# Delivery robot for hospital wards

**Who needs it and why**
- We run meal and disinfection rounds in hospitals, and build and repair our equipment in our own workshop.
- Staff should not have to push carts into infectious wards. We need an autonomous mobile robot: a wheeled, battery-driven base that carries our cabinet or lamp tower ("the module").
- 50 robots a year.

**Size and mass**
- At most 600 mm wide and 700 mm long. The module stands no higher than 350 mm above the floor.
- Turns on the spot within a 900 mm circle.
- At most 50 kg without the module.

**Work**
- Carries 50 kg, with the load's centre up to 550 mm above the floor.
- About 1.1 m/s on the level. Takes 1:12 ramps, and 10 mm door sills from rest, forwards and backwards.
- Six hours of rounds on a charge, not counting the module's own draw.
- Finds its way, and avoids people and things.

**Knocks**
- A hand pushing on the flank, 200 N.
- A foot against the low front edge, 200 N.
- A door frame at a front corner, 500 N.
- A blow on a stop button, 200 N.

**Must fit**
- Modules: four M8 screws on 400 x 300 mm; nominal 24 V at up to 10 A; data; a link into the emergency stop.
- Charging station: two contacts 112 mm above the floor, 40 mm apart. A hand-plugged charger must work too.

**Safety and environment**
- Emergency stop within reach at the front and the rear. No single electrical fault may defeat it.
- One person can roll a robot with a flat battery out of the way.
- Indoors. Wiped with disinfectant every day; drinks get spilt on top.

**Service**
- Wheels and battery are changed with hand tools, with the module left on.

The designer's answer:

**What the floor asks**

At the brief's limits the robot and its load weigh 100 kg, or 981 N. A 1:12 ramp asks for about 82 N. The 10 mm sill is harder: a 75 mm castor needs 0.93 of its load as a horizontal push to climb it. The sill therefore sizes the drive.

**Design decisions**

1. **Turn about the middle.** Two driven wheels stand at mid-length, 400 mm apart, with a castor near each corner. The furthest point, the lip's corner, is 376 mm from the centre, so the circle is 753 mm. With the axle 200 mm further back, the same body would sweep about 1,095 mm.

2. **Let the load press the drive wheels down.**
   - *Rigid wheels lose.* With the front castors on the sill, the drive wheels hang 10 x 235/410 = 5.7 mm in the air.
   - *Sprung wheels lose.* At a friction of 0.6 their preload P must satisfy 0.6P = 0.93(981 - P)/2, so P = 428 N. An empty 50 kg robot would keep only 62 N on its four castors.
   - *A rocker on each side wins.* It pairs the drive wheel, 60 mm ahead of the hinge, with the trailing rear castor, 175 mm behind it. With a central load the drive wheels carry 55% of the weight, or 52% with the castors swung round for reversing. Nothing needs setting.
   - The hinge is only 55 mm above the floor, because forward thrust times that height takes load off the drive wheel.
   - Drive wheels on the sill turn the rockers 4.3 degrees against the frame, or 4.6 in reverse. The range is 5 degrees each way, ended by polyurethane stops.

3. **Size the motors for the sill.**

   | Case (wheel loads as at rest) | Torque per wheel |
   |---|---|
   | Ramp, 82 N | 3.4 N m |
   | Front castors climb, 232 N | 9.6 N m |
   | Rear castors climb in reverse, 248 N | 10.2 N m |
   | Drive wheel climbs, 272 N x 39 mm | 10.7 N m |

   A 165 mm geared hub motor gives 15 N m rated and 30 peak. Without its 4.5:1 gear it would give 3.3. An inline gearmotor would need the 115 mm between wheel and battery, where the rail, drive plate and rocker already stand. Spring-applied brakes sit in the hubs.

4. **Carry an overhung wheel on a short hinge.** The wheel stands 69 mm outboard of the carrier's middle and the castor 40 mm, which tilts the carrier with 272 x 0.069 + 93 x 0.040 = 22.5 N m. Two flanged bushes on a 20 mm stainless pin take it at about 5 MPa. The carrier is milled 6061 and clamps the axle's flats. An 8 mm 6061 arm reaches back to the castor; at the rear carrier screw, the 33 mm of metal beside the hole sees 93 N x 155 mm, about 41 MPa.

5. **Build the frame from grooved bars.** Eighteen 30 x 30 mm aluminium bars are joined by M8 bolts into their cores. A welded frame needs a jig, and every bracket needs its own welded or tapped seat; here the grooves take most of them. An 8 mm drive plate braces each side and locates the hinge. The module's M8 nuts sit in the two deck bearers, which stand on inner posts, so the 4 mm deck is only squeezed between module and bar.

6. **Take wheels and battery out downward.** The module stays on. The battery leaves on its tray after four screws, and a wheel after the four screws of its axle cap. The price is that the robot must go up on a stand, and a new motor's cable is connected behind the rear cap and panel.

7. **Roll a dead robot on its castors.** Two thumb screws in the rear recess press the rockers' tails down 12 mm, which lifts the drive wheels about 7 mm. With power, a rear switch releases the brakes instead.

8. **Pass knocks to the frame.** A 30 x 15 mm tube behind each flank bears on the outer posts, 410 mm apart; 200 N bends it 0.75 mm, and the tyre is 27 mm from the panel. Ribs in the lip's centre stand 0.2 mm from the frame. Webs stiffen its corners.

9. **Keep spills out.** A silicone strip seals the deck's edge. The module sockets stand on 8 mm plinths in pockets that drain by hose through the floor plate. Sheet guards over the tyres keep spray off the electrics.

10. **Supply, stop and see.**
    - The pack holds 25.6 V x 30 Ah = 768 Wh. I allow a mean draw of 100 W.
    - Two stop channels run through both buttons and the module to a safety relay. It drops two contactors in series and the driver's torque-off inputs. A welded contactor blocks the next start. The relay also cuts the supply of the driver's brake output, which would leave the brakes lifted if it stuck live; the release switch has its own feed.
    - A lidar and a depth camera look ahead; four ultrasonic sensors look each way.

11. **Route cables for movement.** Each motor cable leaves through the hollow axle and rises in a slack loop that follows the rocker. Power runs mostly low and at the rear, signals mostly high and forward. The battery's leads reach below the floor plate.

**Making fifty a year**

- Bars: sawn, drilled, tapped.
- Plates and brackets: laser-cut, and bent where needed. No tools of their own.
- Carriers and axle caps: milled from flat bar. Pins: turned and ground.
- End caps: vacuum-formed ABS. One tool serves front and rear, and asks for 3 degrees of draft. Openings are routed.
- Side panels: ABS sheet with one hot bend.
- Lip, lidar housing, sensor pads, pockets: sintered PA12, for their webs and hollows.
- Bought: hub motors, castors, bushes, battery, computer, driver, switchgear, sensors.

**Assembly**

1. Build each side (rail, posts, drive plate, pin, castor mount) and bolt both to the ties.
2. Fit front castors, rockers and motors.
3. Add battery straps, power plate, tail and nose brackets, and lidar.
4. Set on the upper frame, then the floor plate.
5. Fit the electronics tray, rear panel, jack screws, camera and harness.
6. Screw on lip, side panels, caps and deck.
7. Plug in the battery and lift it in from below.

**Check against the brief**

- Width 516 of 600, length 614 of 700 over the dock contacts, module face 314 of 350 high: met. That leaves 84 mm of width and 86 mm of length for the contact edge and longer dock contacts.
- Turning circle 753 of 900 mm: met.
- Mass about 40 of 50 kg: met by estimate; weigh the first robot.
- 50 kg, centre 550 high: carried, with a limit. Above roughly 0.16 g forwards the frame rears onto its stops, and so it does with the load about 95 mm behind the middle. The controller therefore caps acceleration, and braking in reverse, at 0.3 m/s² or 0.031 g, and the module must keep its load's centre within 20 mm of the middle, front to back; the brief has no such limit, so the buyer must still agree to it. With the load 20 mm behind, the frame rears at 0.16 x (1 - 20/95) = 0.126 g; a 1:12 ramp and the cap together ask for 0.083 + 0.031 = 0.114 g. In an emergency stop it may nod forward on a grippy floor: to be tested. When reversing, locked wheels can brake at 0.6 x 0.52 = 0.31 g, so it rears onto its stops; whether these hold it must be worked out before release, or the stop softened.
- Speed: 127 rpm gives 1.10 m/s, met.
- Ramp and sill: torque and travel met; grip and brake holding to be tested.
- Six hours: 600 of 768 Wh, met with a new pack if the 100 W holds; one aged to 80% holds 614, so the draw must be measured on a round before release.
- Flank push: met at the tube's height; elsewhere on the panel, to be tested. Foot, door frame and blow on the button: to be tested.
- Module screws (M8, 400 x 300), data (CAN) and stop link; dock contacts (112 high, 40 apart) and charging socket: met. Module supply: its fuse and socket are rated 15 A, since a blade fuse carries only about 75% of its rating steadily (10/0.75 = 13.3); a steady 10 A is to be tested.
- Emergency stop at both ends, two channels: met by design for the motors. Partly missed for the brakes: both the driver and the safety relay drop them, but a pole of the release switch stuck on 24 V keeps its brake lifted, so the start must check for it. Other faults are to be tested. Reach isn't shown: the buttons stand 248 and 337 mm high, under the 0.6 m that ISO 13850 advises, so the module should carry its own on the stop link.
- Dead robot: wheels lift 7 mm, met on the level; a 10 mm sill catches them, so the jack screws must reach further; pushing effort to be tested.
- Disinfectant on paint and acrylic, and spills: to be tested.
- Wheels and battery with the module on: met, on a stand; one for up to 100 kg is still to be chosen.
- Finding its way: to be tested. Avoiding people and things: partly missed. Nothing looks sideways or down, and the lip has no contact switch. Routes must keep clear of stairs, and reversing is held to 0.3 m/s. It needs sensors that look down ahead of both ends and out from the flanks, with a reach worked out from the stopping distance, and a contact edge round the lip that opens both stop channels, with the dock contacts moved out past it. No edge yields the 0.19 m that stopping from 1.1 m/s takes at a friction of 0.6 (1.1²/(2 x 0.6 x 0.55 x 9.81)), so the lidar must be a safety-rated one, in a taller recess, that opens both channels as well.
- 50 a year: suits these processes; not costed.

**Open points**

Not yet in the model that follows:
- holding up its release: sensors, safety-rated lidar, contact edge, longer dock contacts and the check on the release switch;
- also: longer jack screws.

design.py (build123d, millimetres) builds the pieces and their assembly, and ends with product, the parts list, where each made piece names the folder of its shop programs. Its other words: bodies: what moves as one, the first standing still; joins: how the copies of a body hold; joints: a tree, each at 0 in the pose drawn; stops: copies that meet at the end of a range; couples: gears, screws, belts and cables; rolls: how it runs on the floor; cables: drawn only; order: each copy with the way it comes from, and how far; show: about six seconds of the product at work; along: threaded on before the wire is fixed; carries: the load of its use; yearly: how many are made in a year; spec: the ratings, loads, sizes and flows of such a product; drives: what moves each axis; tools: tool points with their payload. Part 1 of 4:

FILE: design.py
"""Hospital delivery base: two hub motors on rockers and four castors under a white shell with a black face."""

import math
from collections import defaultdict
from functools import cache

from build123d import *


# ---------------------------------------------------------------- Shell. Heights are above the floor; the face looks to -y.
WIDTH, LENGTH = 510, 600
CORNER_R, RIM_R, SKIN = 50, 8, 3
SHELL_LOW, SHELL_TOP = 68.5, 315
CAP_DEPTH, SEAM = 55, 0.5
PAINT_T, PAD_BOND = 0.05, 0.1  # paint under the screw heads, glue under the sensor pads
CAP_DRAFT = 3  # on the caps' tops and flanks
NOSE_Y = LENGTH / 2 - SKIN  # inside of both caps
SHELL_SCREW_X, SHELL_SCREW_Z = 47.5, (87, 295)
SIDE_SCREW_Z, SHELL_HOLE = (140, 262), 6.6  # the M5 holes leave room for the frame's tolerance
STIFFENER_W, STIFFENER_H, STIFFENER_WALL, STIFFENER_L, STIFFENER_Z = 15, 30, 2, 480, 190  # tube behind each side panel
STRIP_L, STRIP_W, STRIP_Z = 260, 10, 225  # window of the red side light
HATCH_W, HATCH_Z, HATCH_R, DOCK_PLAY = 296, (146, 274), 4, 1.5  # opening for the rear panel and the dock block

LIP_LOW, LIP_TOP, LIP_PROUD, LIP_W, LIP_WALL = 45, 67, 3, 12, 3
LIP_EDGE_R, LIP_JOINT_X = (7, 2), 117
LIP_TONGUE = (4, 6.5, 72)  # stands behind the shell: inset outside, inset inside, top
LIP_BOSS_D, LIP_WEB_Z = 12, (47, 57)  # the web backs each corner round its castor
LIP_CORNER_BOSSES, LIP_CENTRE_BOSS = [(127, 274), (218, 120), (240, 120), (240, 25)], (106, 274)
LIP_RIB_X, LIP_RIB_W, LIP_RIB_GAP = (-80, -40, 0, 40, 80), 6, 0.2  # ribs that pass a knock on to the frame

# ---------------------------------------------------------------- Face
FACE_W, FACE_H, FACE_T, FACE_LAP = 390, 110, 3, 8
LAMP_X, LAMP_Z, LAMP_D = 137.5, 200, 86
BROW_FOOT, BROW_TOP, BROW_Z, BROW_R = 60, 46, 277, 13  # half widths, height and blends of the bump round the camera
CHIN_TOP, CHIN_FOOT, CHIN_Z, CHIN_R = 117, 72, 100, 6
FACE_LOW = 95
CAMERA_W, CAMERA_H, CAMERA_D, CAMERA_Z, CAMERA_RIM = 99, 23, 20, 261, 3
CAMERA_BACK, CAMERA_HOLES, CAMERA_GAP = 278, 45, 1
RECESS = [(70, 103), (110, 143), (87, 166)]  # half of the lidar's opening: x, z
RECESS_BACK, RECESS_FLARE, RECESS_WALL = 210, (125, 40), 2.5
LIDAR_D, LIDAR_BASE_H, LIDAR_H, LIDAR_Y, LIDAR_Z, LIDAR_HOLES = 76, 17, 41, 252, 111, 40
LIDAR_FEET_Y, LIDAR_FOOT_Y, LIDAR_FOOT_T, LIDAR_RIB_X = (180, 204), (170, 245), 6.5, 36
LIDAR_LEAD_Z, LIDAR_WINDOW, LIDAR_PLUG_X = 120, (30, 14), 6.5  # both plugs go into the lidar through the housing's back
LARGE_WASHERS = {5: (5.3, 15, 1), 6: (6.4, 18, 1.6), 8: (8.4, 30, 1.5)}  # bore, outside, thickness
SONAR_X, SONAR_Z, SONAR_D = (143, 208), 116, 13
PAD_L, PAD_H, PAD_T = 110, 40, 1.5
PAD_X = sum(SONAR_X) / 2
SONAR_SLEEVE_D, SONAR_HOLE_D, SONAR_SLEEVE_L, SONAR_CAN_L = 17, 17.6, 12, 10
LENS_FLANGE_D, LENS_FLANGE_T, LENS_EDGE, LENS_CROWN = 92, 2, 4, 2
CUP_D, CUP_L, CUP_WALL = 100, 24, 2.5
LAMP_BOARD_D, LAMP_SCREW_R, BOARD_T = 84, 37, 1.6

# ---------------------------------------------------------------- Deck
DECK_T, DECK_W, DECK_L, DECK_TONGUE_W = 4, 477, 577, 408  # over its seal, as it lies in the shell
NOTCH_W, NOTCH_Y = DECK_TONGUE_W, (LENGTH - DECK_L) / 2  # in the caps' tops
DECK_GAP, DECK_SEAL_T = 2, 3  # a silicone strip round the deck's edge is squeezed into the gap
DECK_SCREW_X, DECK_SCREW_Y = 110, 90
MODULE_HOLES = (400, 300)  # four M8 for a cabinet or lamp tower
POCKET_X, POCKET_W, POCKET_L = 175, 32, 96
POCKET_DEPTH, POCKET_WALL, POCKET_SCREW_Y, POCKET_FALL = 24, 2, 57, 2
PLINTH_D, PLINTH_BORE, PLINTH_H, GASKET_T, GASKET_SET = 28, 25, 8, 1, 0.8  # a socket stands clear of spills, on a gasket
DRAIN_Y, DRAIN_OUT_Y, HOSE_BORE, HOSE_D, SPIGOT_L = -44, -116, 6, 9, 12  # each pocket drains through the floor plate
CONSOLE_W, CONSOLE_L, CONSOLE_T, CONSOLE_Y = 146, 36, 3, 267
BLOCK_FOOT, BLOCK_TOP, BLOCK_H, BLOCK_R = (50, 32), (38, 22), 43, 4
BLOCK_SCREW_X, ANTENNA_THREAD = 17, 6.35
DECK_STOP_X = 61
SOCKET_PLUG = (-22, -3, 11)  # plug behind each module socket: its ends, and the depth of its mouth
STOP_PLUG_L, STOP_PLUG_NOSE = 8, (12, 6)  # plug behind the stop button
# Stop buttons: thread, collar, its height, head, its height, rise over the panel, travel, length behind the panel's front
DECK_STOP = (16, 21, 9, 20, 7, 19.5, 3, 30)
REAR_STOP = (22, 29.5, 11, 40, 19, 39, 5, 13)

# ---------------------------------------------------------------- Frame of 30 x 30 slot 8 profile
BAR, BAR_R, BAR_BORE, BAR_VOID_D, BAR_VOID_AT = 30, 2, 6.8, 4.2, 11.6
SLOT_W, SLOT_LIP, SLOT_ROOM, SLOT_STRAIGHT, SLOT_DEPTH, SLOT_FLOOR = 8.2, 2.1, 16.5, 5.1, 9, 8.7
BOLT_SINK_D, BOLT_SINK, BAR_TAP = 14, 9.5, 24
FLOOR_Z, FLOOR_T, FLOOR_W, FLOOR_L = 36, 4, 496, 564
FLOOR_SCREW_Y = (170, 225)
RAIL_X, RAIL_L, POST_Y = 80, 560, MODULE_HOLES[1] / 2
RAIL_LOW = FLOOR_Z + FLOOR_T
RAIL_Z, RAIL_TOP, RAIL_OUT, TIE_Y = RAIL_LOW + BAR / 2, RAIL_LOW + BAR, RAIL_X + BAR / 2, (RAIL_L - BAR) / 2
UPPER_X, UPPER_Z, UPPER_L = 222, SHELL_SCREW_Z[1], LENGTH - 2 * CAP_DEPTH
UPPER_LOW, DECK_Z, END_Y = UPPER_Z - BAR / 2, UPPER_Z + BAR / 2, (UPPER_L - BAR) / 2
DECK_TOP = DECK_Z + DECK_T
TIE_L, BEARER_L, INNER_POST_L = 2 * RAIL_X - BAR, 2 * UPPER_X - BAR, UPPER_LOW - RAIL_TOP
BRACKET_W, BRACKET_LEG, BRACKET_T, BRACKET_HOLE = 28, 30, 4, 18
END_STANDOFF_L, SIDE_STANDOFF_L, STANDOFF_STUD, STANDOFF_TAP = 50, 14, 8, 10
STANDOFF_SEAT = LARGE_WASHERS[5][2]  # a washer under each short standoff bridges the groove
SHEET, BEND_R = 2, 2  # all thin plates and brackets
EDGE_BREAK = 0.3  # on both faces of deck, floor plate and drive plates, round the outline, the openings and the module's holes
CLEAR = {3: 3.4, 4: 4.5, 5: 5.5, 6: 6.6, 8: 9}  # clearance holes
COATED_PLAY = 0.5  # on the holes of switches and sockets, for the laser's tolerance and the powder
CLIP_W, CLIP_BAND, CLIP_LEGS, CLIP_REACH, CLIP_END = 10, 1.2, 2.6, 8, 13  # nylon P-clips; screw and end are measured from the cable's side
CLINCH = {3: (4.2, 6.3, 1.5), 4: (5.4, 7.9, 2), 5: (6.4, 8.7, 2), 8: (10.5, 12.7, 5.5)}  # hole, body, height
INSERT_L = {3: 4, 4: 6}
CSK = 2.24  # head of an ISO 10642 screw over its thread

# ---------------------------------------------------------------- Castors, 75 x 25 on a 77 x 67 plate
CASTOR_X, CASTOR_Y = 171, 205
CASTOR_D, CASTOR_W, CASTOR_H, CASTOR_TRAIL = 75, 25, 100, 30
CASTOR_PLATE, CASTOR_HOLES, CASTOR_T = (77, 67), (61.5, 51.5), 2.5
CASTOR_HUB, CASTOR_AXLE, CASTOR_RACE, CASTOR_RACE_H, CASTOR_ROOM = 32, 8, 50, 9, 71
MOUNT_T, MOUNT_W, MOUNT_SCREW_Y = 4, 88, 24
MOUNT_TOP = CASTOR_H + MOUNT_T
CORNER_POST_L, HANGING_POST_L = UPPER_LOW - MOUNT_TOP, 155  # the rear posts end a degree beyond the rockers' range, and back up the bump stops

# ---------------------------------------------------------------- Suspension
# On each side a rocker pairs the drive wheel with the rear castor, so that the drive wheels carry over half of the weight with any payload.
WHEEL_D, TYRE_W, TRACK = 165, 50, 400
AXLE_Z = WHEEL_D / 2
PIVOT_Y, PIVOT_Z, ROCK = 60, RAIL_Z, 5  # 5 degrees each way take a 10 mm sill or the ends of a 1:12 ramp
DRIVE_T, DRIVE_L, DRIVE_TOP, DRIVE_TONGUE = 8, 320, 268, (192, 37)
DRIVE_FACE, DRIVE_RAIL_Y = RAIL_OUT + DRIVE_T, 110
DRIVE_WINDOWS = [(-96, 185, 72, 130), (0, 229, 80, 42), (96, 185, 72, 130)]  # y, z, length, height
CABLE_SLOT_W, CABLE_SLOT_TOP = 24, 100
WELL_X, WELL_L = (RAIL_OUT - 0.5, 233), 200  # the floor plate's opening, through which a wheel comes out
BUSH_BORE, BUSH_D, BUSH_L, BUSH_FLANGE_D, BUSH_FLANGE_T = 20, 23, 11.5, 30, 1.5
CARRIER_W, CARRIER_Y, CARRIER_LOW = 30, (-28, 92), 38
PIN_PLAY, END_PLAY, PIN_FLANGE_D, PIN_FLANGE_T, PIN_SPIGOT, PIN_TAP = 0.04, 0.3, 36, 11.5, 7, 22
PIN_L = PIN_FLANGE_T + CARRIER_W + 2 * BUSH_FLANGE_T + END_PLAY
CARRIER_X = DRIVE_FACE + PIN_FLANGE_T + BUSH_FLANGE_T + CARRIER_W / 2
ARM_T, ARM_X, ARM_Y, ARM_SCREW_Y, ARM_TAP = 8, (108, 130, 150, 212), (-48, 95, 160, 244, 286), (40, 80), 16
ARM_TOP = CASTOR_H + ARM_T
BUMP_D, BUMP_H, BUMP_REACH = 20, 15, POST_Y - PIVOT_Y  # polyurethane stops before and behind the pivot
BUMP_Z = round(PIVOT_Z + (ARM_TOP - PIVOT_Z) / math.cos(math.radians(ROCK)) + (BUMP_REACH + BUMP_D / 2) * math.tan(math.radians(ROCK)))
DRIVE_POST_Z = (BUMP_Z + BUMP_H + BRACKET_HOLE, 250)
GUARD_W, GUARD_ROOF, GUARD_FLAP, GUARD_Z, GUARD_TAB, GUARD_SCREWS_AT = 128, 100, 50, 176, (88, 24), (30, 192)
AXLE_D, AXLE_FLATS, AXLE_SLOT, CLAMP_GAP = 17, 14, 17.1, 0.3
AXLE_BACK = CARRIER_W + 2.5
CIRCLIP_T, CIRCLIP_GROOVE, CIRCLIP_BACK, CIRCLIP_LUG, CIRCLIP_GAP, CIRCLIP_HOLE = 1, (16.2, 1.1), 2.3, (3.4, 3.8), 3.3, 1.7  # DIN 471 circlip for 17 mm
AXLE_CAP_L, AXLE_CAP_T, AXLE_CAP_HOLES, AXLE_CAP_SINK_D, AXLE_CAP_SINK, AXLE_CAP_TAP = 56, 12, (16, 28), 10, 5.2, 15
CAP_RECESS_L = AXLE_CAP_L + 2
LEAD_IN = 0.5

# ---------------------------------------------------------------- Geared hub motor: radii and stations along its axle from the carrier's face
HUB_X = CARRIER_X + CARRIER_W / 2
TYRE_AT = TRACK / 2 - HUB_X
HUB_R, HUB_BORE_R = 66, 61
MODULE, SUN_TEETH, PLANET_TEETH, BACKLASH = 1, 24, 42, 0.1
RING_TEETH = SUN_TEETH + 2 * PLANET_TEETH
PLANET_R, PLANET_PIN_D, GEARS_AT = MODULE * (SUN_TEETH + PLANET_TEETH) / 2, 10, (56, 65)
WHEEL_BEARING, WHEEL_BEARING_AT = (17, 22.8, 35, 10), 16  # 6003: bore, inner ring, outside, width
END_BEARING, END_BEARING_AT = (12, 17, 28, 8), 70  # 6001
ROTOR_BEARING, ROTOR_BEARINGS_AT = (17, 19.9, 26, 5), (42, 48)  # 6803
PLANET_PLATE_AT, PLANET_PLATE_HEX = 65.5, 14
HUB_KEY, HUB_KEY_AT, HUB_LEADS_AT = (5, 5, 9), 36, 35

# ---------------------------------------------------------------- Battery and electronics
BATTERY = (120, 220, 165)
BATTERY_Z = FLOOR_Z
BATTERY_PLUG, BATTERY_PLUG_Z = (60, 12, 18), BATTERY_Z + 50
BATTERY_TOP = BATTERY_Z + BATTERY[2]
PAN_W, PAN_L, PAN_TAB_W, PAN_STOP_X, PAN_STOP_H, PAN_SCREW_Y = 186, 290, 68, (37, 60), 28, 90
BATTERY_WELL, PLUG_WELL = (126, 232), (64, 140)  # in the floor plate: width and length; width and reach
STRAP_W, STRAP_Y, STRAP_FOOT, FOAM_T, FOAM_GAP = 30, 62, 93, 3, 2
STRAP_LEG, STRAP_H = BATTERY[0] / 2 + 1 + SHEET / 2, BATTERY_TOP + FOAM_GAP + SHEET - RAIL_TOP
TRAY_W, TRAY_L, TRAY_FLANGE, TRAY_Z, BUFFER_D, BUFFER_H = 186, 260, 14, 218, 20, 20
TRAY_TOP, BUFFER_Y = TRAY_Z + SHEET, POST_Y - BAR / 2 - BRACKET_HOLE
COMPUTER, COMPUTER_Y, COMPUTER_HOLES = (115, 111, 36), -68, (95, 90)
BOARD_W, BOARD_L, BOARD_Y, BOARD_HOLES, BOARD_LIFT = 140, 90, 70, (128, 78), 8
BOARD_Z = TRAY_Z + BOARD_LIFT
BOARD_PLUGS = {  # sockets on the control board: x, y
    "sonar 1": (-50, -36), "sonar 2": (-33, -36), "lamp 1": (-17, -36), "computer": (0, -36), "lamp 2": (17, -36), "sonar 3": (33, -36), "sonar 4": (50, -36),
    "lidar": (-58, -18), "module": (58, -20), "sonar 8": (35, -10), "sonar 5": (58, -10), "sonar 7": (35, 1), "sonar 6": (58, 1), "dock": (35, 12), "charger": (58, 12),
    "supply": (-48, 36), "strip 1": (-32, 36), "fan": (-19, 36), "driver": (-3, 36), "relay": (15, 36), "strip 2": (31, 36), "release": (48, 36)}
POWER_W, POWER_Z, POWER_SCREW_Z = 412, (112, 278), (122, 268)
POWER_WING_Z = (128, 240)  # its wings clear the rockers, and leads pass over the one with the rail
POWER_Y = POST_Y + BAR / 2 + SHEET  # the face that carries the gear
WINDOW_W, WINDOW_H, WINDOW_Z, EDGING = 112, 30, 252, (1.5, 4)  # for the fan's air and the leads; the edging's wall and lap
# Units on the power plate: x, z, width, height, depth, screw pitch across, screw pitch upright
DRIVER = (0, 183, 150, 97, 31, 116, 86)
FUSE_BLOCK = (-163, 250, 84, 50, 32, 72, 0)
CONVERTER_12 = (-165, 197, 80, 50, 24, 68, 0)
CONVERTER_24 = (-172, 150, 66, 36, 22, 54, 0)
RESISTOR = (165, 138, 44, 16, 14, 34, 0)
SEPARATOR = (0, 205, 80, 40, 20, 68, 0)  # on the floor plate: x, y and the rest alike
UNIT_FOOT, FUSE_PITCH, FUSE_ROW, BUS_X, BUS_H = 3, 7, 17, (-27, 13), 3
DIN_X, DIN_Z, DIN_L, DIN_HOLES = 142, 212, 128, 75  # EN 60715 rail, 35 x 7.5, holes at a pitch of 25
DIN_W, DIN_H = 35, 7.5
# Units on the rail: x, width, height, depth
MAIN_FUSE, CONTACTORS, SAFETY_RELAY = (94, 27, 96, 70), [(x, 36, 85, 62) for x in (126, 163)], (193, 22.5, 99, 95)
NOSE_BRACKET_W, NOSE_FOOT, FOOT_SCREW_X = 124, 45, 22
CAMERA_BRACKET_W, CAMERA_ARM_W, CAMERA_ARM_Z = 116, 64, 272

# ---------------------------------------------------------------- Rear
# The controls stand in a recess, so that only the dock contacts reach beyond the lip.
PANEL_Y = UPPER_L / 2 + STANDOFF_SEAT + SIDE_STANDOFF_L + SHEET
PANEL_W, PANEL_Z, PANEL_ROOF_W, PANEL_EAR_X = 304, (150, 305), 256, 139
TAIL_T, TAIL_W, TAIL_FOOT_Y, TAIL_SCREW_Y, TAIL_WING_Z = 3, 190, 240, 251, 127
SHELF_W, SHELF_Z, TAB_X, TAB_W, TAB_SCREW_Z = PANEL_W - 2 * SHEET, HATCH_Z[0], 56, 34, 160
JACK_X, JACK_Y, JACK_L, JACK_KNOB, JACK_TRAVEL, JACK_NUT_H = sum(ARM_X[:2]) / 2, 276, 50, (25, 18), 37, 4
FAN, FAN_T, FAN_HOLES, FAN_BORE, FAN_AT = 80, 25, 71.5, 76.4, (36, 226)
FILTER_W, FILTER_T, FILTER_FOOT, FILTER_PAD = 84, 9, 2, (76, 7)
VENT_W, VENT_PITCH, VENT_COUNT = 6, 9, 8
RELEASE_AT, START_AT, REAR_STOP_AT = (-114, 248), (-78, 248), (-36, 248)
ISOLATOR_AT, CHARGE_AT, DOCK_SENSOR_AT = (-76, 200), (-32, 200), (0, 166)
ISOLATOR_D, RELEASE_D, RELEASE_L, SOCKET_D, BUTTON_D, DOCK_SENSOR_D = 22, 22, 40, 20, 19, 12
DOCK_W, DOCK_H, DOCK_T, DOCK_Z, DOCK_POLE_X, DOCK_SCREW_X = 96, 30, 12, 112, 20, 41

LOW = (Align.CENTER, Align.CENTER, Align.MIN)
HIGH = (Align.CENTER, Align.CENTER, Align.MAX)
X, Y, Z = Vector(1, 0, 0), Vector(0, 1, 0), Vector(0, 0, 1)
BOTH = (1, -1)


# ================================================================ Shared features
def both_sides(points):
    """The points and their mirror images in x."""
    return [(s * x, y) for x, y in points for s in BOTH]


def four(x, y):
    return [(sx * x, sy * y) for sy in BOTH for sx in BOTH]


def grid(pitch_x, pitch_y, x=0, y=0):
    """Four points on a rectangle, or two if it has no height."""
    return [(x + u, y + v) for u, v in four(pitch_x / 2, pitch_y / 2)[: 4 if pitch_y else 2]]


def outline(points, plane=Plane.XY):
    with BuildSketch(plane) as sketch:
        with BuildLine():
            Polyline(*points, close=True)
        make_face()
    return sketch.sketch


def symmetric(half):
    """A closed outline from its right half."""
    return [*half, *[(-x, y) for x, y in reversed(half)]]


def turned(*profile):
    """A solid of revolution about z from (radius, z) points."""
    with BuildPart() as part:
        revolve(outline(profile, Plane.XZ), Axis.Z)
    return part.part


def ring(bore, outside, low, high):
    return turned((bore / 2, low), (outside / 2, low), (outside / 2, high), (bore / 2, high))


def folded(path, thickness, radius, plane):
    """The section of bent sheet whose middle runs along the path: out along one face, and back along the other."""
    aside = lambda way: Vector(-way.Y, way.X) * thickness / 2
    with BuildSketch(plane) as section:
        with BuildLine():
            for run in (path, path[::-1]):
                points = [Vector(point) for point in run]
                ways = [(b - a).normalized() for a, b in zip(points, points[1:])]
                start = points[0] + aside(ways[0])
                for corner, before, after in zip(points[1:], ways, ways[1:]):
                    reach = (radius + thickness / 2) * math.tan(math.radians(before.get_angle(after)) / 2)
                    straight = Line(start, corner - before * reach + aside(before))
                    start = corner + after * reach + aside(after)
                    TangentArc(straight @ 1, start, tangent=before)
                Polyline(start, points[-1] + aside(ways[-1]), points[-1] - aside(ways[-1]))
        make_face()
    return section.sketch


def tapped(d, pitch, depth):
    """A blind tapped hole going down from z = 0, with its deeper core hole."""
    core, bottom = (d - pitch) / 2, depth + 4 * pitch
    return turned((0, 0), (d / 2, 0), (d / 2, -depth), (core, -depth), (core, -bottom), (0, -bottom - core * math.tan(math.radians(20))))


def insert_hole(d):
    """The hole for a heat-set insert, going up from z = 0."""
    return ring(0, d + 1, 0, INSERT_L[d] + 2.5)


def frame_at(point, z_dir=Z, x_dir=None):
    return Location(Plane(origin=point, x_dir=x_dir, z_dir=z_dir))


# ================================================================ Skin
@cache
def cap_form(inset=0, low=SHELL_LOW, depth=CAP_DEPTH):
    """The solid shape of an end cap, inset from its outside. Its end face is at y = 0."""
    lean = math.radians(CAP_DRAFT)
    side = lambda y: WIDTH / 2 - inset / math.cos(lean) + (y - CAP_DEPTH) * math.tan(lean)
    roof = Plane((0, CAP_DEPTH, SHELL_TOP - inset / math.cos(lean)), X, (0, -math.sin(lean), math.cos(lean)))
    with BuildPart() as form:
        with BuildSketch(Plane.XY.offset(low)) as plan:
            add(outline(symmetric([(side(inset), inset), (side(depth), depth)])))
            fillet(plan.vertices().group_by(Axis.Y)[0], CORNER_R - inset)
        extrude(amount=SHELL_TOP + RIM_R - low, dir=Z)
        split(bisect_by=roof, keep=Keep.BOTTOM)
        fillet(form.faces().sort_by(Axis.Z)[-1].edges().filter_by(lambda e: e.center().Y < depth - 1), RIM_R - inset)
    return form.part


@cache
def cap_blank():
    """Both caps come off one tool; the deck's tongue lies in the notch of the top."""
    with BuildPart() as cap:
        add(cap_form())
        add(cap_form(SKIN, SHELL_LOW - 10, CAP_DEPTH + 10), mode=Mode.SUBTRACT)
        with Locations((0, NOTCH_Y, SHELL_TOP)):
            Box(NOTCH_W, CAP_DEPTH, 2 * RIM_R, align=(Align.CENTER, Align.MIN, Align.CENTER), mode=Mode.SUBTRACT)
    return cap.part


SHELL_SCREWS = both_sides([(SHELL_SCREW_X, z) for z in SHELL_SCREW_Z])
SONARS = [(x, SONAR_Z) for x in sorted(s * x for x in SONAR_X for s in BOTH)]


@cache
def face_outline():
    """The black face as seen from the front: goggles, a brow for the camera and a chin for the lidar."""
    top, low = LAMP_Z + FACE_H / 2, LAMP_Z - FACE_H / 2
    with BuildSketch() as face:
        with Locations((0, LAMP_Z)):
            SlotOverall(FACE_W, FACE_H)
        add(outline(symmetric([(BROW_FOOT, LAMP_Z), (BROW_FOOT, top), (BROW_TOP, BROW_Z)])))
        add(outline(symmetric([(CHIN_FOOT, CHIN_Z), (CHIN_TOP, low), (CHIN_TOP, LAMP_Z)])))
        fillet(face.vertices().filter_by(lambda v: v.Y > LAMP_Z and abs(v.X) < BROW_FOOT + 1), BROW_R)
        fillet(face.vertices().filter_by(lambda v: v.Y < LAMP_Z and abs(v.X) < CHIN_TOP + 1), CHIN_R)
    return face.sketch


def pierced_cap(opening):
    with BuildPart() as cap:
        add(cap_blank())
        with BuildSketch(Plane.XZ):
            add(opening)
            with Locations(*SHELL_SCREWS):
                Circle(SHELL_HOLE / 2)
            with Locations(*SONARS):
                Circle(SONAR_HOLE_D / 2)
        extrude(amount=-2 * SKIN, mode=Mode.SUBTRACT)
    return cap.part


def make_front_cap():
    return pierced_cap(face_outline())


def hatch_outline():
    """The mouth of the recess, with a bay below for the dock block."""
    bay, sill = DOCK_W / 2 + DOCK_PLAY, DOCK_Z - DOCK_H / 2 - DOCK_PLAY
    with BuildSketch() as hatch:
        add(outline(symmetric([(bay, sill), (bay, HATCH_Z[0]), (HATCH_W / 2, HATCH_Z[0]), (HATCH_W / 2, HATCH_Z[1])])))
        fillet(hatch.vertices(), HATCH_R)
    return hatch.sketch


def make_rear_cap():
    return pierced_cap(hatch_outline())


SIDE_SCREWS = both_sides([(CASTOR_Y, z) for z in SIDE_SCREW_Z])


def make_side_panel():
    """Its outside is at x = 0."""
    rim = (WIDTH - DECK_W) / 2
    with BuildPart() as panel:
        path = [(-SKIN / 2, SHELL_LOW), (-SKIN / 2, SHELL_TOP - SKIN / 2), (-rim, SHELL_TOP - SKIN / 2)]
        extrude(folded(path, SKIN, RIM_R - SKIN, Plane.XZ), amount=UPPER_L / 2 - SEAM, both=True)
        with BuildSketch(Plane.YZ):
            with Locations((0, STRIP_Z)):
                SlotOverall(STRIP_L, STRIP_W)
            with Locations(*SIDE_SCREWS):
                Circle(SHELL_HOLE / 2)
        extrude(amount=-SKIN, mode=Mode.SUBTRACT)
    return panel.part


def make_side_stiffener():
    """Bonded to the side panel; its ends bear on the corner posts, so that a push can't press the panel onto the tyre."""
    with BuildPart() as tube:
        with BuildSketch():
            Rectangle(STIFFENER_W, STIFFENER_H)
            offset(amount=-STIFFENER_WALL, mode=Mode.SUBTRACT)
        extrude(amount=STIFFENER_L / 2, both=True)
    return tube.part


def body_plan(inset, z):
    with BuildSketch(Plane.XY.offset(z)) as plan:
        RectangleRounded(WIDTH - 2 * inset, LENGTH - 2 * inset, CORNER_R - inset)
    return plan.sketch


@cache
def lip_ring():
    """The whole lip, a channel that opens inward."""
    with BuildPart() as hollow:
        extrude(body_plan(LIP_WALL - LIP_PROUD, LIP_LOW + LIP_WALL), amount=LIP_TOP - LIP_LOW - 2 * LIP_WALL)
        fillet(hollow.edges().group_by(Axis.Z)[0], LIP_EDGE_R[0] - LIP_WALL)
    with BuildPart() as lip:
        extrude(body_plan(-LIP_PROUD, LIP_LOW), amount=LIP_TOP - LIP_LOW)
        fillet(lip.edges().group_by(Axis.Z)[0], LIP_EDGE_R[0])
        fillet(lip.edges().group_by(Axis.Z)[-1], LIP_EDGE_R[1])
        add(hollow.part, mode=Mode.SUBTRACT)
        extrude(body_plan(LIP_W - LIP_PROUD, LIP_LOW), amount=LIP_TOP - LIP_LOW, mode=Mode.SUBTRACT)
    return lip.part


def lip_boss(x, y):
    """A foot on the floor plate with an M4 insert, and its web to the lip."""
    way, reach = (X, WIDTH / 2 - x) if WIDTH / 2 - x < LENGTH / 2 - y else (Y, LENGTH / 2 - y)
    with BuildPart() as boss:
        with Locations(frame_at((x, y, RAIL_LOW), Z, way)):
            Cylinder(LIP_BOSS_D / 2, LIP_WEB_Z[1] - RAIL_LOW, align=LOW)
            with Locations((0, 0, LIP_WEB_Z[0] - RAIL_LOW)):
                Box(reach + 0.5, LIP_BOSS_D - 2, LIP_WEB_Z[1] - LIP_WEB_Z[0], align=(Align.MIN, Align.CENTER, Align.MIN))
            add(insert_hole(4), mode=Mode.SUBTRACT)
    return boss.part


def make_lip_corner():
    outer, inner, top = LIP_TONGUE
    (end_x, end_y), (side_x, side_y), *_ = [(x - LIP_BOSS_D / 2 - 2, y - LIP_BOSS_D / 2 - 2) for x, y in LIP_CORNER_BOSSES]
    with BuildPart() as lip:
        extrude(body_plan(outer, LIP_TOP), amount=top - LIP_TOP)
        extrude(body_plan(inner, LIP_TOP), amount=top - LIP_TOP, mode=Mode.SUBTRACT)
        add(lip_ring())
        with Locations((LIP_JOINT_X + SEAM / 2, SEAM / 2)):
            Box(WIDTH, LENGTH, SHELL_TOP, align=Align.MIN, mode=Mode.INTERSECT)
        with BuildSketch(Plane.XY.offset(LIP_WEB_Z[0])):  # an arch from the end boss to the side bosses
            add(body_plan(-SEAM, 0))
            add(outline([(CASTOR_X, CASTOR_Y), (side_x, side_y), (WIDTH, side_y), (WIDTH, LENGTH), (end_x, LENGTH), (end_x, end_y)]), mode=Mode.INTERSECT)
            with Locations((CASTOR_X, CASTOR_Y)):
                Circle(CASTOR_ROOM + 1, mode=Mode.SUBTRACT)
        extrude(amount=LIP_WEB_Z[1] - LIP_WEB_Z[0])
        for x, y in LIP_CORNER_BOSSES:
            add(lip_boss(x, y))
        with Locations(*[(x, y, RAIL_LOW) for x, y in LIP_CORNER_BOSSES]):
            add(insert_hole(4), mode=Mode.SUBTRACT)
    return lip.part


def make_mirrored_lip_corner():
    with BuildPart() as lip:
        add(make_lip_corner())
        mirror(about=Plane.YZ, mode=Mode.REPLACE)
    return lip.part


def make_lip_centre():
    with BuildPart() as lip:
        add(lip_ring())
        Box(2 * LIP_JOINT_X - SEAM, LENGTH, SHELL_TOP, align=(Align.CENTER, Align.MIN, Align.MIN), mode=Mode.INTERSECT)
        for x, y in both_sides([LIP_CENTRE_BOSS]):
            add(lip_boss(x, y))
        with Locations(*[(x, RAIL_L / 2 + LIP_RIB_GAP, (LIP_LOW + LIP_TOP) / 2) for x in LIP_RIB_X]):
            Box(LIP_RIB_W, (LENGTH - RAIL_L) / 2, LIP_TOP - LIP_LOW - 2 * LIP_WALL + 1, align=(Align.CENTER, Align.MIN, Align.CENTER))
    return lip.part


def make_face_plate():
    """Lies behind the front cap's opening and is bonded to it all round."""
    with BuildPart() as plate:
        with BuildSketch():
            add(face_outline())
            offset(amount=FACE_LAP)
            with Locations((0, FACE_LOW)):
                Rectangle(FACE_W, FACE_H, align=(Align.CENTER, Align.MAX), mode=Mode.SUBTRACT)
            with Locations(*both_sides([(LAMP_X, LAMP_Z)])):
                Circle(LAMP_D / 2 + 0.2, mode=Mode.SUBTRACT)
            with Locations((0, CAMERA_Z)):
                SlotOverall(CAMERA_W + 2 * CAMERA_GAP, CAMERA_H + 2 * CAMERA_GAP, mode=Mode.SUBTRACT)
            with BuildSketch(mode=Mode.SUBTRACT) as recess:
                add(outline(symmetric(RECESS)))
                fillet(recess.vertices(), 3)
        extrude(amount=FACE_T)
    return plate.part


def make_headlight_lens():
    """Its flange bears on the back of the face at z = 0."""
    r, crown = LAMP_D / 2, LENS_EDGE + LENS_CROWN
    with BuildPart() as lens:
        with BuildSketch(Plane.XZ):
            with BuildLine():
                Polyline((0, crown), (0, -LENS_FLANGE_T), (LENS_FLANGE_D / 2, -LENS_FLANGE_T), (LENS_FLANGE_D / 2, 0), (r, 0), (r, LENS_EDGE))
                TangentArc((0, crown), (r, LENS_EDGE), tangent=(1, 0))
            make_face()
        revolve(axis=Axis.Z)
    return lens.part


def make_lamp_cup():
    mouth, seat, throat = LAMP_D / 2, LENS_FLANGE_D / 2 + 0.3, LAMP_SCREW_R - 5
    with BuildPart() as cup:
        add(turned((seat, 0), (CUP_D / 2, 0), (CUP_D / 2, -2 * LENS_FLANGE_T), (mouth + CUP_WALL, -2 * LENS_FLANGE_T), (LAMP_BOARD_D / 2, -CUP_L), (throat, -CUP_L),
                   (throat, CUP_WALL - CUP_L), (LAMP_BOARD_D / 2 - CUP_WALL, CUP_WALL - CUP_L), (mouth, -LENS_FLANGE_T), (seat, -LENS_FLANGE_T)))
        with Locations((0, 0, -CUP_L)):
            with PolarLocations(LAMP_SCREW_R, 3):
                Cylinder(4.5, 9, align=LOW)
                add(insert_hole(3), mode=Mode.SUBTRACT)
    return cup.part


def make_lamp_board():
    with BuildPart() as board:
        Cylinder(LAMP_BOARD_D / 2, BOARD_T, align=LOW)
        with PolarLocations(LAMP_SCREW_R, 3):
            Hole(1.6)
    return board.part


def make_sensor_pad():
    """Follows the cap round its corner. The origin is on the cap's face, at the height of the sensors."""
    spots = [(x, 0) for x in SONAR_X]
    with BuildPart() as pad:
        with Locations((0, 0, -SONAR_Z)):
            add(cap_form(-PAD_T))
            add(cap_form(-PAD_BOND, SHELL_LOW - 10, CAP_DEPTH + 10), mode=Mode.SUBTRACT)
        with BuildSketch(Plane.XZ):
            with Locations((PAD_X, 0)):
                SlotOverall(PAD_L, PAD_H)
        extrude(amount=CORNER_R, both=True, mode=Mode.INTERSECT)
        with BuildSketch(Plane.XZ.offset(PAD_T / 3)):
            with Locations(*spots):
                Circle(SONAR_SLEEVE_D / 2)
        extrude(amount=-SONAR_SLEEVE_L - PAD_T / 3)
        with BuildSketch(Plane.XZ):
            with Locations(*spots):
                Circle(SONAR_D / 2 + 0.2)
        extrude(amount=2 * SONAR_SLEEVE_L, both=True, mode=Mode.SUBTRACT)
    return pad.part


def recess_room(grow):
    """The room round the lidar: the face's opening, narrowing to the back."""
    mouth = NOSE_Y - FACE_T
    with BuildPart() as room:
        with BuildSketch(Plane.XZ):
            add(outline(symmetric(RECESS)))
            if grow:
                offset(amount=grow)
        extrude(amount=mouth, dir=-Y)
        with BuildSketch() as plan:
            add(outline(symmetric([(RECESS_FLARE[0], -mouth), (RECESS_FLARE[1], -RECESS_BACK)])))
            if grow:
                offset(amount=grow)
        extrude(amount=LAMP_Z, dir=Z, mode=Mode.INTERSECT)
    return room.part


LIDAR_SCREWS = grid(LIDAR_HOLES, LIDAR_HOLES, y=-LIDAR_Y)
LIDAR_FEET = both_sides([(RAIL_X, -y) for y in LIDAR_FEET_Y])


def make_lidar_housing():
    """Lines the recess and stands on both rails. The origin is the robot's."""
    floor = RECESS[0][1]
    middle, length = -sum(LIDAR_FOOT_Y) / 2, LIDAR_FOOT_Y[1] - LIDAR_FOOT_Y[0]
    with BuildPart() as housing:
        add(recess_room(RECESS_WALL))
        with BuildSketch(Plane.XY.offset(RAIL_TOP)):  # foot
            with Locations((0, middle)):
                RectangleRounded(2 * RAIL_OUT - 6, length, 6)
                RectangleRounded(2 * LIDAR_RIB_X - 12, length - 12, 6, mode=Mode.SUBTRACT)
            with Locations(*LIDAR_FEET):
                Circle(CLEAR[6] / 2, mode=Mode.SUBTRACT)
        extrude(amount=LIDAR_FOOT_T)
        with Locations(*both_sides([(LIDAR_RIB_X, -RECESS_BACK)])):  # ribs
            with Locations((0, 0, RAIL_TOP + LIDAR_FOOT_T)):
                Box(4, LIDAR_FOOT_Y[1] - RECESS_BACK - 3, floor - RAIL_TOP - LIDAR_FOOT_T - 1, align=(Align.CENTER, Align.MAX, Align.MIN))
        add(recess_room(0), mode=Mode.SUBTRACT)
        with Locations((0, -LIDAR_Y)):  # a hollow plinth lifts the beam to the widest line of the opening
            add(ring(0, LIDAR_D - 4, floor, LIDAR_Z))
            add(ring(0, LIDAR_D - 10, floor - RECESS_WALL, LIDAR_Z - 3), mode=Mode.SUBTRACT)
        with Locations(*LIDAR_SCREWS):
            add(ring(0, CLEAR[3], floor, LIDAR_Z), mode=Mode.SUBTRACT)
        with BuildSketch(Plane.XZ.offset(RECESS_BACK)):
            with Locations((0, LIDAR_LEAD_Z)):
                RectangleRounded(*LIDAR_WINDOW, 3)
        extrude(amount=RECESS_WALL + 0.5, both=True, mode=Mode.SUBTRACT)
    return housing.part


DECK_SCREWS = four(DECK_SCREW_X, END_Y) + four(UPPER_X, DECK_SCREW_Y)
POCKET_SCREWS = four(POCKET_X, POCKET_SCREW_Y)
BLOCK_SCREWS = both_sides([(BLOCK_SCREW_X, -CONSOLE_Y)])
DECK_SINKS = [(DECK_SCREWS, 5, 6), (POCKET_SCREWS, 4, CLEAR[4])]  # places, thread, hole


def deck_plan(inset, radius=1.5):
    """The opening in the shell's top, less an inset."""
    with BuildSketch() as plan:
        Rectangle(DECK_W - 2 * inset, UPPER_L - 2 * inset)
        Rectangle(DECK_TONGUE_W - 2 * inset, DECK_L - 2 * inset)
        if radius:
            fillet(plan.vertices(), radius)
    return plan.sketch


def make_deck_seal():
    """Drawn as thick as it is sold, a little into the shell that squeezes it."""
    with BuildPart() as seal:
        with BuildSketch():
            add(deck_plan(DECK_GAP - DECK_SEAL_T, 0))
            add(deck_plan(DECK_GAP), mode=Mode.SUBTRACT)
        extrude(amount=DECK_T)
    return seal.part


def make_deck():
    with BuildPart() as deck:
        with BuildSketch():
            add(deck_plan(DECK_GAP))
            with Locations(*both_sides([(POCKET_X, 0)])):
                RectangleRounded(POCKET_W, POCKET_L, 10, mode=Mode.SUBTRACT)
            for spots, d in ((grid(*MODULE_HOLES), CLEAR[8]), (BLOCK_SCREWS, CLEAR[3] + 0.6), ([(0, -CONSOLE_Y)], ANTENNA_THREAD + COATED_PLAY), ([(DECK_STOP_X, -CONSOLE_Y)], DECK_STOP[0] + COATED_PLAY)):
                with Locations(*spots):
                    Circle(d / 2, mode=Mode.SUBTRACT)
        extrude(amount=DECK_T)
        for spots, thread, hole in DECK_SINKS:
            with Locations(*[(x, y, DECK_T) for x, y in spots]):
                CounterSinkHole(hole / 2, CSK * thread / 2, counter_sink_angle=90)
    return deck.part


def make_console_plate():
    with BuildPart() as plate:
        with BuildSketch():
            RectangleRounded(CONSOLE_W, CONSOLE_L, 5)
            for spots, d in ((both_sides([(BLOCK_SCREW_X, 0)]), CLEAR[3]), ([(0, 0)], 12), ([(DECK_STOP_X, 0)], DECK_STOP[0] + COATED_PLAY)):
                with Locations(*spots):
                    Circle(d / 2, mode=Mode.SUBTRACT)
        extrude(amount=CONSOLE_T)
    return plate.part


def make_antenna_block():
    with BuildPart() as block:
        for z, size in ((0, BLOCK_FOOT), (BLOCK_H, BLOCK_TOP)):
            with BuildSketch(Plane.XY.offset(z)):
                RectangleRounded(*size, BLOCK_R + 1)
        loft()
        fillet(block.edges().group_by(Axis.Z)[-1], BLOCK_R - 1)
        with BuildSketch():  # room for the antenna
            RectangleRounded(2 * BLOCK_SCREW_X - 10, BLOCK_TOP[1] - 5, 3)
        extrude(amount=BLOCK_H - 3, mode=Mode.SUBTRACT)
        with Locations(*both_sides([(BLOCK_SCREW_X, 0)])):
            add(insert_hole(3), mode=Mode.SUBTRACT)
    return block.part


POCKET_LOW = -POCKET_DEPTH - POCKET_WALL
PLINTH_TOP = PLINTH_H - POCKET_DEPTH


def make_socket_pocket():
    """Hangs under the deck. A module socket stands on the plinth, and the floor falls to a spigot for the drain hose."""
    ears = [(0, s * POCKET_SCREW_Y) for s in BOTH]
    with BuildPart() as hollow:
        with BuildSketch():
            RectangleRounded(POCKET_W, POCKET_L, 10)
        extrude(amount=POCKET_LOW)
        split(bisect_by=Plane((0, DRAIN_Y, -POCKET_DEPTH), X, (0, -POCKET_FALL, POCKET_L)), keep=Keep.TOP)
    with BuildPart() as pocket:
        with BuildSketch():
            RectangleRounded(POCKET_W + 2 * POCKET_WALL, POCKET_L + 2 * POCKET_WALL, 10 + POCKET_WALL)
        extrude(amount=POCKET_LOW)
        with BuildSketch():
            SlotCenterToCenter(2 * POCKET_SCREW_Y, 12, rotation=90)
        extrude(amount=-11)
        add(hollow.part, mode=Mode.SUBTRACT)
        add(ring(0, PLINTH_D, POCKET_LOW, PLINTH_TOP))
        add(ring(0, PLINTH_BORE, POCKET_LOW, PLINTH_TOP - POCKET_WALL), mode=Mode.SUBTRACT)
        Hole((SOCKET_D + COATED_PLAY) / 2)
        with Locations((0, DRAIN_Y)):
            add(turned((0, POCKET_LOW), (HOSE_BORE / 2 + 0.3, POCKET_LOW), (HOSE_BORE / 2 + 0.3, POCKET_LOW - SPIGOT_L + 2), (HOSE_BORE / 2, POCKET_LOW - SPIGOT_L), (0, POCKET_LOW - SPIGOT_L)))
            Hole(HOSE_BORE / 2 - 1)
        with Locations(*[frame_at(ear, -Z) for ear in ears]):
            add(insert_hole(4), mode=Mode.SUBTRACT)
    return pocket.part


# ================================================================ Frame
@cache
def bar_section():
    h = BAR / 2
    slot = outline(symmetric([(SLOT_W / 2, h + 1), (SLOT_W / 2, h - SLOT_LIP), (SLOT_ROOM / 2, h - SLOT_LIP), (SLOT_ROOM / 2, h - SLOT_STRAIGHT), (SLOT_FLOOR / 2, h - SLOT_DEPTH)][::-1]))
    with BuildSketch() as section:
        RectangleRounded(BAR, BAR, BAR_R)
        with PolarLocations(0, 4):
            add(slot, mode=Mode.SUBTRACT)
        Circle(BAR_BORE / 2, mode=Mode.SUBTRACT)
        with Locations(*four(BAR_VOID_AT, BAR_VOID_AT)):
            Circle(BAR_VOID_D / 2, mode=Mode.SUBTRACT)
    return section.sketch


BARS = {  # length, tapped M8 at both ends, counterbored bolt holes: (side of the head, distance from the middle)
    "Lower rail": (RAIL_L, False, [(X, TIE_Y), (Y, POST_Y), (-X, PIVOT_Y)]),
    "Lower tie": (TIE_L, True, []),
    "Inner post": (INNER_POST_L, True, []),
    "Corner post": (CORNER_POST_L, True, []),
    "Hanging post": (HANGING_POST_L, True, []),
    "Upper rail": (UPPER_L, False, [(X, POST_Y), (X, END_Y), (-Y, CASTOR_Y)]),
    "Deck bearer": (BEARER_L, True, [(X, RAIL_X)]),
    "End bearer": (BEARER_L, True, [])}


def frame_bar(length, tapped_ends, bolts):
    with BuildPart() as bar:
        extrude(bar_section(), amount=length / 2, both=True)
        for s in BOTH:
            if tapped_ends:
                with Locations(frame_at(Z * s * length / 2, Z * s)):
                    Cylinder(4, BAR_TAP, align=HIGH, mode=Mode.SUBTRACT)
            for side, at in bolts:
                with Locations(frame_at(side * BAR / 2 + Z * s * at, side)):
                    CounterBoreHole(CLEAR[8] / 2, BOLT_SINK_D / 2, BOLT_SINK)
    return bar.part


def make_lower_rail():
    return frame_bar(*BARS["Lower rail"])


def make_lower_tie():
    return frame_bar(*BARS["Lower tie"])


def make_inner_post():
    return frame_bar(*BARS["Inner post"])


def make_corner_post():
    return frame_bar(*BARS["Corner post"])


def make_hanging_post():
    return frame_bar(*BARS["Hanging post"])


def make_upper_rail():
    return frame_bar(*BARS["Upper rail"])


def make_deck_bearer():
    return frame_bar(*BARS["Deck bearer"])


def make_end_bearer():
    return frame_bar(*BARS["End bearer"])


FLOOR_SCREWS = [spot for y in FLOOR_SCREW_Y for spot in four(RAIL_X, y)]
PAN_SCREWS = four(RAIL_X, PAN_SCREW_Y)
SEPARATOR_SCREWS = grid(*SEPARATOR[-2:], *SEPARATOR[:2])
DRAINS = both_sides([(POCKET_X, DRAIN_OUT_Y)])
LIP_SCREWS = [spot for boss in (*LIP_CORNER_BOSSES, LIP_CENTRE_BOSS) for spot in four(*boss)]


def make_floor_plate():
    with BuildPart() as plate:
        with BuildSketch() as plan:
            Rectangle(FLOOR_W, FLOOR_L)
            with Locations(*four(CASTOR_X, CASTOR_Y)):
                Circle(CASTOR_ROOM, mode=Mode.SUBTRACT)
            with Locations(*four(CASTOR_X + 28, CASTOR_Y + 8)):
                Rectangle(120, 160, mode=Mode.SUBTRACT)
            fillet(plan.vertices().filter_by(lambda v: abs(v.X) > FLOOR_W / 2 - 1 or abs(v.Y) > FLOOR_L / 2 - 1), 5)
            with Locations(*both_sides([(sum(WELL_X) / 2, 0)])):
                RectangleRounded(WELL_X[1] - WELL_X[0], WELL_L, 4, mode=Mode.SUBTRACT)
            RectangleRounded(*BATTERY_WELL, 4, mode=Mode.SUBTRACT)
            RectangleRounded(*PLUG_WELL, 4, align=(Align.CENTER, Align.MIN), mode=Mode.SUBTRACT)
            for spots, d in ((FLOOR_SCREWS + PAN_SCREWS, CLEAR[6]), (LIP_SCREWS, CLEAR[4]), (SEPARATOR_SCREWS, CLINCH[4][0]), (DRAINS, HOSE_D + COATED_PLAY)):
                with Locations(*spots):
                    Circle(d / 2, mode=Mode.SUBTRACT)
        extrude(amount=FLOOR_T)
    return plate.part


CASTOR_BOLTS = grid(*CASTOR_HOLES)

def make_castor_mount():
    """Screwed to a rail, it carries a corner post on its front castor. The origin is on the floor under the swivel."""
    wall, top = RAIL_OUT + MOUNT_T / 2 - CASTOR_X, CASTOR_H + MOUNT_T / 2
    with BuildPart() as mount:
        path = [(wall, RAIL_LOW + 2), (wall, top), (UPPER_X + BAR / 2 + 1 - CASTOR_X, top)]
        extrude(folded(path, MOUNT_T, MOUNT_T, Plane.XZ), amount=MOUNT_W / 2, both=True)
        for spots, d in ((CASTOR_BOLTS, CLINCH[8][0]), ([(UPPER_X - CASTOR_X, 0)], CLEAR[8])):
            with Locations(*[(x, y, MOUNT_TOP) for x, y in spots]):
                Hole(d / 2, MOUNT_T)
        with Locations(*[frame_at((wall, s * MOUNT_SCREW_Y, RAIL_Z), X) for s in BOTH]):
            Hole(CLEAR[6] / 2, MOUNT_T)
    return mount.part


# ================================================================ Suspension
DRIVE_SCREWS = both_sides([(DRIVE_RAIL_Y, RAIL_Z), *[(POST_Y, z) for z in DRIVE_POST_Z]])
FRONT_BUMP_SCREW, REAR_BUMP_SCREW = [(PIVOT_Y + s * BUMP_REACH, DRIVE_POST_Z[0]) for s in (-1, 1)]
GUARD_SCREWS = both_sides([GUARD_SCREWS_AT])
DRIVE_TAPS = [FRONT_BUMP_SCREW, *GUARD_SCREWS]


def make_drive_plate():
    """Braces a rail and two posts, and locates the pivot pin. Its x is the robot's y and its y the height."""
    with BuildPart() as plate:
        with BuildSketch() as plan:
            half, low = DRIVE_TONGUE[0] / 2, RAIL_LOW + 1
            add(outline(symmetric([(half, DRIVE_TONGUE[1]), (half, low), (DRIVE_L / 2, low), (DRIVE_L / 2, DRIVE_TOP)])))
            fillet(plan.vertices().filter_by(lambda v: abs(v.X) > half + 1), 6)
            for y, z, length, height in DRIVE_WINDOWS:
                with Locations((y, z)):
                    RectangleRounded(length, height, 12, mode=Mode.SUBTRACT)
            SlotOverall(2 * CABLE_SLOT_TOP, CABLE_SLOT_W, rotation=90, mode=Mode.SUBTRACT)  # open below, so that a wheel goes in and out with its cable
            for spots, d in ((DRIVE_SCREWS, CLEAR[6]), (DRIVE_TAPS, 6), ([(PIVOT_Y, PIVOT_Z)], BUSH_BORE)):
                with Locations(*spots):
                    Circle(d / 2, mode=Mode.SUBTRACT)
        extrude(amount=DRIVE_T)
    return plate.part


def make_pivot_pin():
    """Its flange is drawn onto the drive plate at z = 0 by a bolt through the rail; a washer on its end keeps the carrier on."""
    r = (BUSH_BORE - PIN_PLAY) / 2
    with BuildPart() as pin:
        add(turned((0, -PIN_SPIGOT), (r, -PIN_SPIGOT), (r, 0), (PIN_FLANGE_D / 2, 0), (PIN_FLANGE_D / 2, PIN_FLANGE_T), (r, PIN_FLANGE_T), (r, PIN_L), (0, PIN_L)))
        ends = pin.edges().filter_by(GeomType.CIRCLE).group_by(Axis.Z)
        chamfer(ends[0] + ends[-1], LEAD_IN)
        Hole((8 - 1.25) / 2)
        with Locations(frame_at(Z * PIN_L, Z), frame_at(-Z * PIN_SPIGOT, -Z)):  # tapped M8 from both ends
            Cylinder(4, PIN_TAP, align=HIGH, mode=Mode.SUBTRACT)
    return pin.part


CLAMP_Z = AXLE_Z - AXLE_FLATS / 2  # the axle's lower flat
ARM_SCREWS = [(0, y) for y in ARM_SCREW_Y]


def make_carrier():
    """Swings on the pivot pin and grips the axle by its flats. The origin is on the floor under the axle."""
    with BuildPart() as carrier:
        with Locations((0, sum(CARRIER_Y) / 2, CARRIER_LOW)):
            Box(CARRIER_W, CARRIER_Y[1] - CARRIER_Y[0], CASTOR_H - CARRIER_LOW, align=LOW)
        for width, top in ((CAP_RECESS_L, CLAMP_Z + CLAMP_GAP), (AXLE_SLOT, CLAMP_Z + AXLE_FLATS)):
            with Locations((0, 0, top)):
                Box(CARRIER_W, width, top, align=HIGH, mode=Mode.SUBTRACT)
        with Locations(*[frame_at((s * CARRIER_W / 2, PIVOT_Y, PIVOT_Z), X * s) for s in BOTH]):
            CounterSinkHole(BUSH_D / 2, BUSH_D / 2 + BUSH_FLANGE_T, counter_sink_angle=90)
        with Locations(*[frame_at((x, y, CLAMP_Z + CLAMP_GAP), -Z) for x, y in grid(*AXLE_CAP_HOLES)]):
            add(tapped(5, 0.8, AXLE_CAP_TAP), mode=Mode.SUBTRACT)
        with Locations(*[(x, y, CASTOR_H) for x, y in ARM_SCREWS]):
            add(tapped(8, 1.25, ARM_TAP), mode=Mode.SUBTRACT)
    return carrier.part


def make_axle_cap():
    """z = 0 presses on the axle's flat. Its four screws are tightened crosswise to 4 N m, and the gap to the carrier stays open."""
    with BuildPart() as cap:
        Box(CARRIER_W, AXLE_CAP_L, AXLE_CAP_T, align=LOW)
        with Locations(*[(x, y, AXLE_CAP_T) for x, y in grid(*AXLE_CAP_HOLES)]):
            CounterBoreHole(CLEAR[5] / 2, AXLE_CAP_SINK_D / 2, AXLE_CAP_SINK)
    return cap.part


ARM_HOLES = [(grid(*CASTOR_HOLES, CASTOR_X, CASTOR_Y), CLINCH[8][0]), ([(CARRIER_X, y) for y in ARM_SCREW_Y], CLEAR[8])]


def make_rocker_arm():
    """Lies on the carrier and holds the rear castor; the jack screw presses on its tail. Turned over, it serves the other side."""
    (inner, tail, neck, outer), (nose, flare, full, heel, end) = ARM_X, ARM_Y
    with BuildPart() as arm:
        with BuildSketch() as plan:
            add(outline([(inner, nose), (neck, nose), (neck, flare), (outer, full), (outer, heel), (tail, heel), (tail, end), (inner, end)]))
            fillet(plan.vertices(), 4)
            for spots, d in ARM_HOLES:
                with Locations(*spots):
                    Circle(d / 2, mode=Mode.SUBTRACT)
        extrude(amount=ARM_T)
    return arm.part


def make_wheel_guard():
    """Keeps spray off the electrics and leads off the tyre. Its tab lies on the drive plate at x = 0."""
    middle, root = GUARD_Z + SHEET / 2, SHEET + BEND_R
    with BuildPart() as guard:
        path = symmetric([(GUARD_ROOF / 2 + GUARD_FLAP, middle - GUARD_FLAP), (GUARD_ROOF / 2, middle)])
        extrude(folded(path, SHEET, BEND_R, Plane.YZ.offset(root)), amount=GUARD_W - root, dir=X)
        path = [(SHEET / 2, middle + GUARD_TAB[1]), (SHEET / 2, middle), (GUARD_W, middle)]
        extrude(folded(path, SHEET, BEND_R, Plane.XZ), amount=GUARD_TAB[0] / 2, both=True)
        with Locations(*[frame_at((SHEET, y, z), X) for y, z in GUARD_SCREWS]):
            Hole(CLEAR[6] / 2, SHEET)
    return guard.part


def make_bush():
    with BuildPart() as bush:
        add(ring(BUSH_BORE, BUSH_D, BUSH_FLANGE_T - BUSH_L, 0))
        chamfer(bush.edges().group_by(Axis.Z)[0].sort_by(SortBy.RADIUS)[-1], LEAD_IN)
        add(ring(BUSH_BORE, BUSH_FLANGE_D, 0, BUSH_FLANGE_T))
    return bush.part


def make_bump_stop():
    """Its tapped plate is z = 0."""
    return turned((0, -BUMP_H), (BUMP_D / 2, -BUMP_H), (BUMP_D / 2, 0), (3, 0), (3, -7), (0, -7))


def make_jack_screw():
    """Its knob's collar ends at z = 0."""
    d, h = JACK_KNOB
    with BuildPart() as screw:
        add(turned((0, -JACK_L), (2.5, -JACK_L), (4, 1.5 - JACK_L), (4, 0), (8, 0), (8, h / 2), (d / 2, h / 2), (d / 2, h), (0, h)))
        with PolarLocations(d / 2 + 0.5, 12):
            Cylinder(1.5, h, align=LOW, mode=Mode.SUBTRACT)
    return screw.part


# ================================================================ Geared hub motor, bought as one unit
def gear_outline(teeth, tip, root, thinner):
    """Involute teeth of 20 degrees, the first one on +x."""
    pitch = MODULE * teeth / 2
    base = pitch * math.cos(math.radians(20))
    involute = lambda r: math.tan(a := math.acos(min(base / r, 1))) - a
    half = lambda r: (math.pi * MODULE / 2 - thinner) / (2 * pitch) + involute(pitch) - involute(r)
    radii = [pitch - root, pitch, pitch + tip]
    with BuildSketch() as gear:
        with BuildLine():
            for k in range(teeth):
                point = lambda r, side, k=k: (r * math.cos(a := 2 * math.pi * k / teeth + side * half(r)), r * math.sin(a))
                ThreePointArc(*[point(r, -1) for r in radii])
                Line(point(radii[-1], -1), point(radii[-1], 1))
                ThreePointArc(*[point(r, 1) for r in reversed(radii)])
                Line(point(radii[0], 1), point(radii[0], -1, k + 1))
        make_face()
    return gear.sketch


def make_hub_key():
    with BuildPart() as key:
        with Locations((0, AXLE_D / 2 - 0.5, HUB_KEY_AT)):
            Box(*HUB_KEY)
    return key.part


def hub_lead_hole():
    """Lets the leads out of the axle's bore, opposite the key."""
    return frame_at((0, 0, HUB_LEADS_AT), -Y) * ring(0, 6, 0, AXLE_D)


def make_hub_axle():
    """Hollow for the cable, with two flats for the clamp and a circlip groove. It steps down outward, so that everything slides on from that end."""
    with BuildPart() as axle:
        add(ring(0, AXLE_D, -AXLE_BACK, 0))
        Box(AXLE_D + 1, AXLE_FLATS, 2 * AXLE_BACK, mode=Mode.INTERSECT)
        add(ring(CIRCLIP_GROOVE[0], AXLE_D + 1, -CARRIER_W - CIRCLIP_GROOVE[1], -CARRIER_W), mode=Mode.SUBTRACT)
        add(ring(0, 20, 0, WHEEL_BEARING_AT))
        add(ring(0, AXLE_D, 0, PLANET_PLATE_AT))
        add(hexagon(PLANET_PLATE_HEX, PLANET_PLATE_AT, END_BEARING_AT))
        add(ring(0, END_BEARING[0], END_BEARING_AT, END_BEARING_AT + END_BEARING[3]))
        add(ring(0, 8, -AXLE_BACK, HUB_LEADS_AT + 5), mode=Mode.SUBTRACT)
        add([hub_lead_hole(), make_hub_key()], mode=Mode.SUBTRACT)
    return axle.part


def make_hub_planet_plate():
    """Sits on the axle's hexagon and holds the pins of the planets."""
    with BuildPart() as plate:
        add(ring(0, 2 * PLANET_R + 18, PLANET_PLATE_AT, END_BEARING_AT - 0.5))
        add(ring(0, END_BEARING[1], PLANET_PLATE_AT, END_BEARING_AT))
        add(hexagon(PLANET_PLATE_HEX, PLANET_PLATE_AT, END_BEARING_AT), mode=Mode.SUBTRACT)
        with PolarLocations(PLANET_R, 3):
            add(ring(0, PLANET_PIN_D - 0.06, GEARS_AT[0], PLANET_PLATE_AT))
    return plate.part


def make_hub_stator():
    """Keyed to the axle between the bearings; the leads pass its hub and web."""
    near, far = WHEEL_BEARING_AT + WHEEL_BEARING[3], ROTOR_BEARINGS_AT[0]
    with BuildPart() as stator:
        add(turned((AXLE_D / 2, near), (11, near), (11, 28), (34, 28), (34, 33), (52, 33), (52, 46), (31, 46), (31, 31), (12.5, 31), (12.5, far - 1), (10, far - 1), (10, far), (AXLE_D / 2, far)))
        with PolarLocations(52, 18):
            Box(8, 2, 100, mode=Mode.SUBTRACT)
        with PolarLocations(15.2, 3, start_angle=-90):
            Hole(2.5)
        add(hub_lead_hole(), mode=Mode.SUBTRACT)
        with Locations((0, AXLE_D / 2 - 0.4, HUB_KEY_AT)):
            Box(HUB_KEY[0], HUB_KEY[1], 2 * far, mode=Mode.SUBTRACT)
    return stator.part


def make_hub_windings():
    with BuildPart() as windings:
        for low, high in ((29, 33), (46, 50)):
            add(ring(72, 98, low, high))
    return windings.part


def make_hub_brake():
    """Coil body and armature; springs press it on the rotor's lining, 24 V lifts it."""
    return turned((18, 31), (30, 31), (30, 46), (27, 46), (27, 46.5), (30, 46.5), (30, 49.5), (18, 49.5))
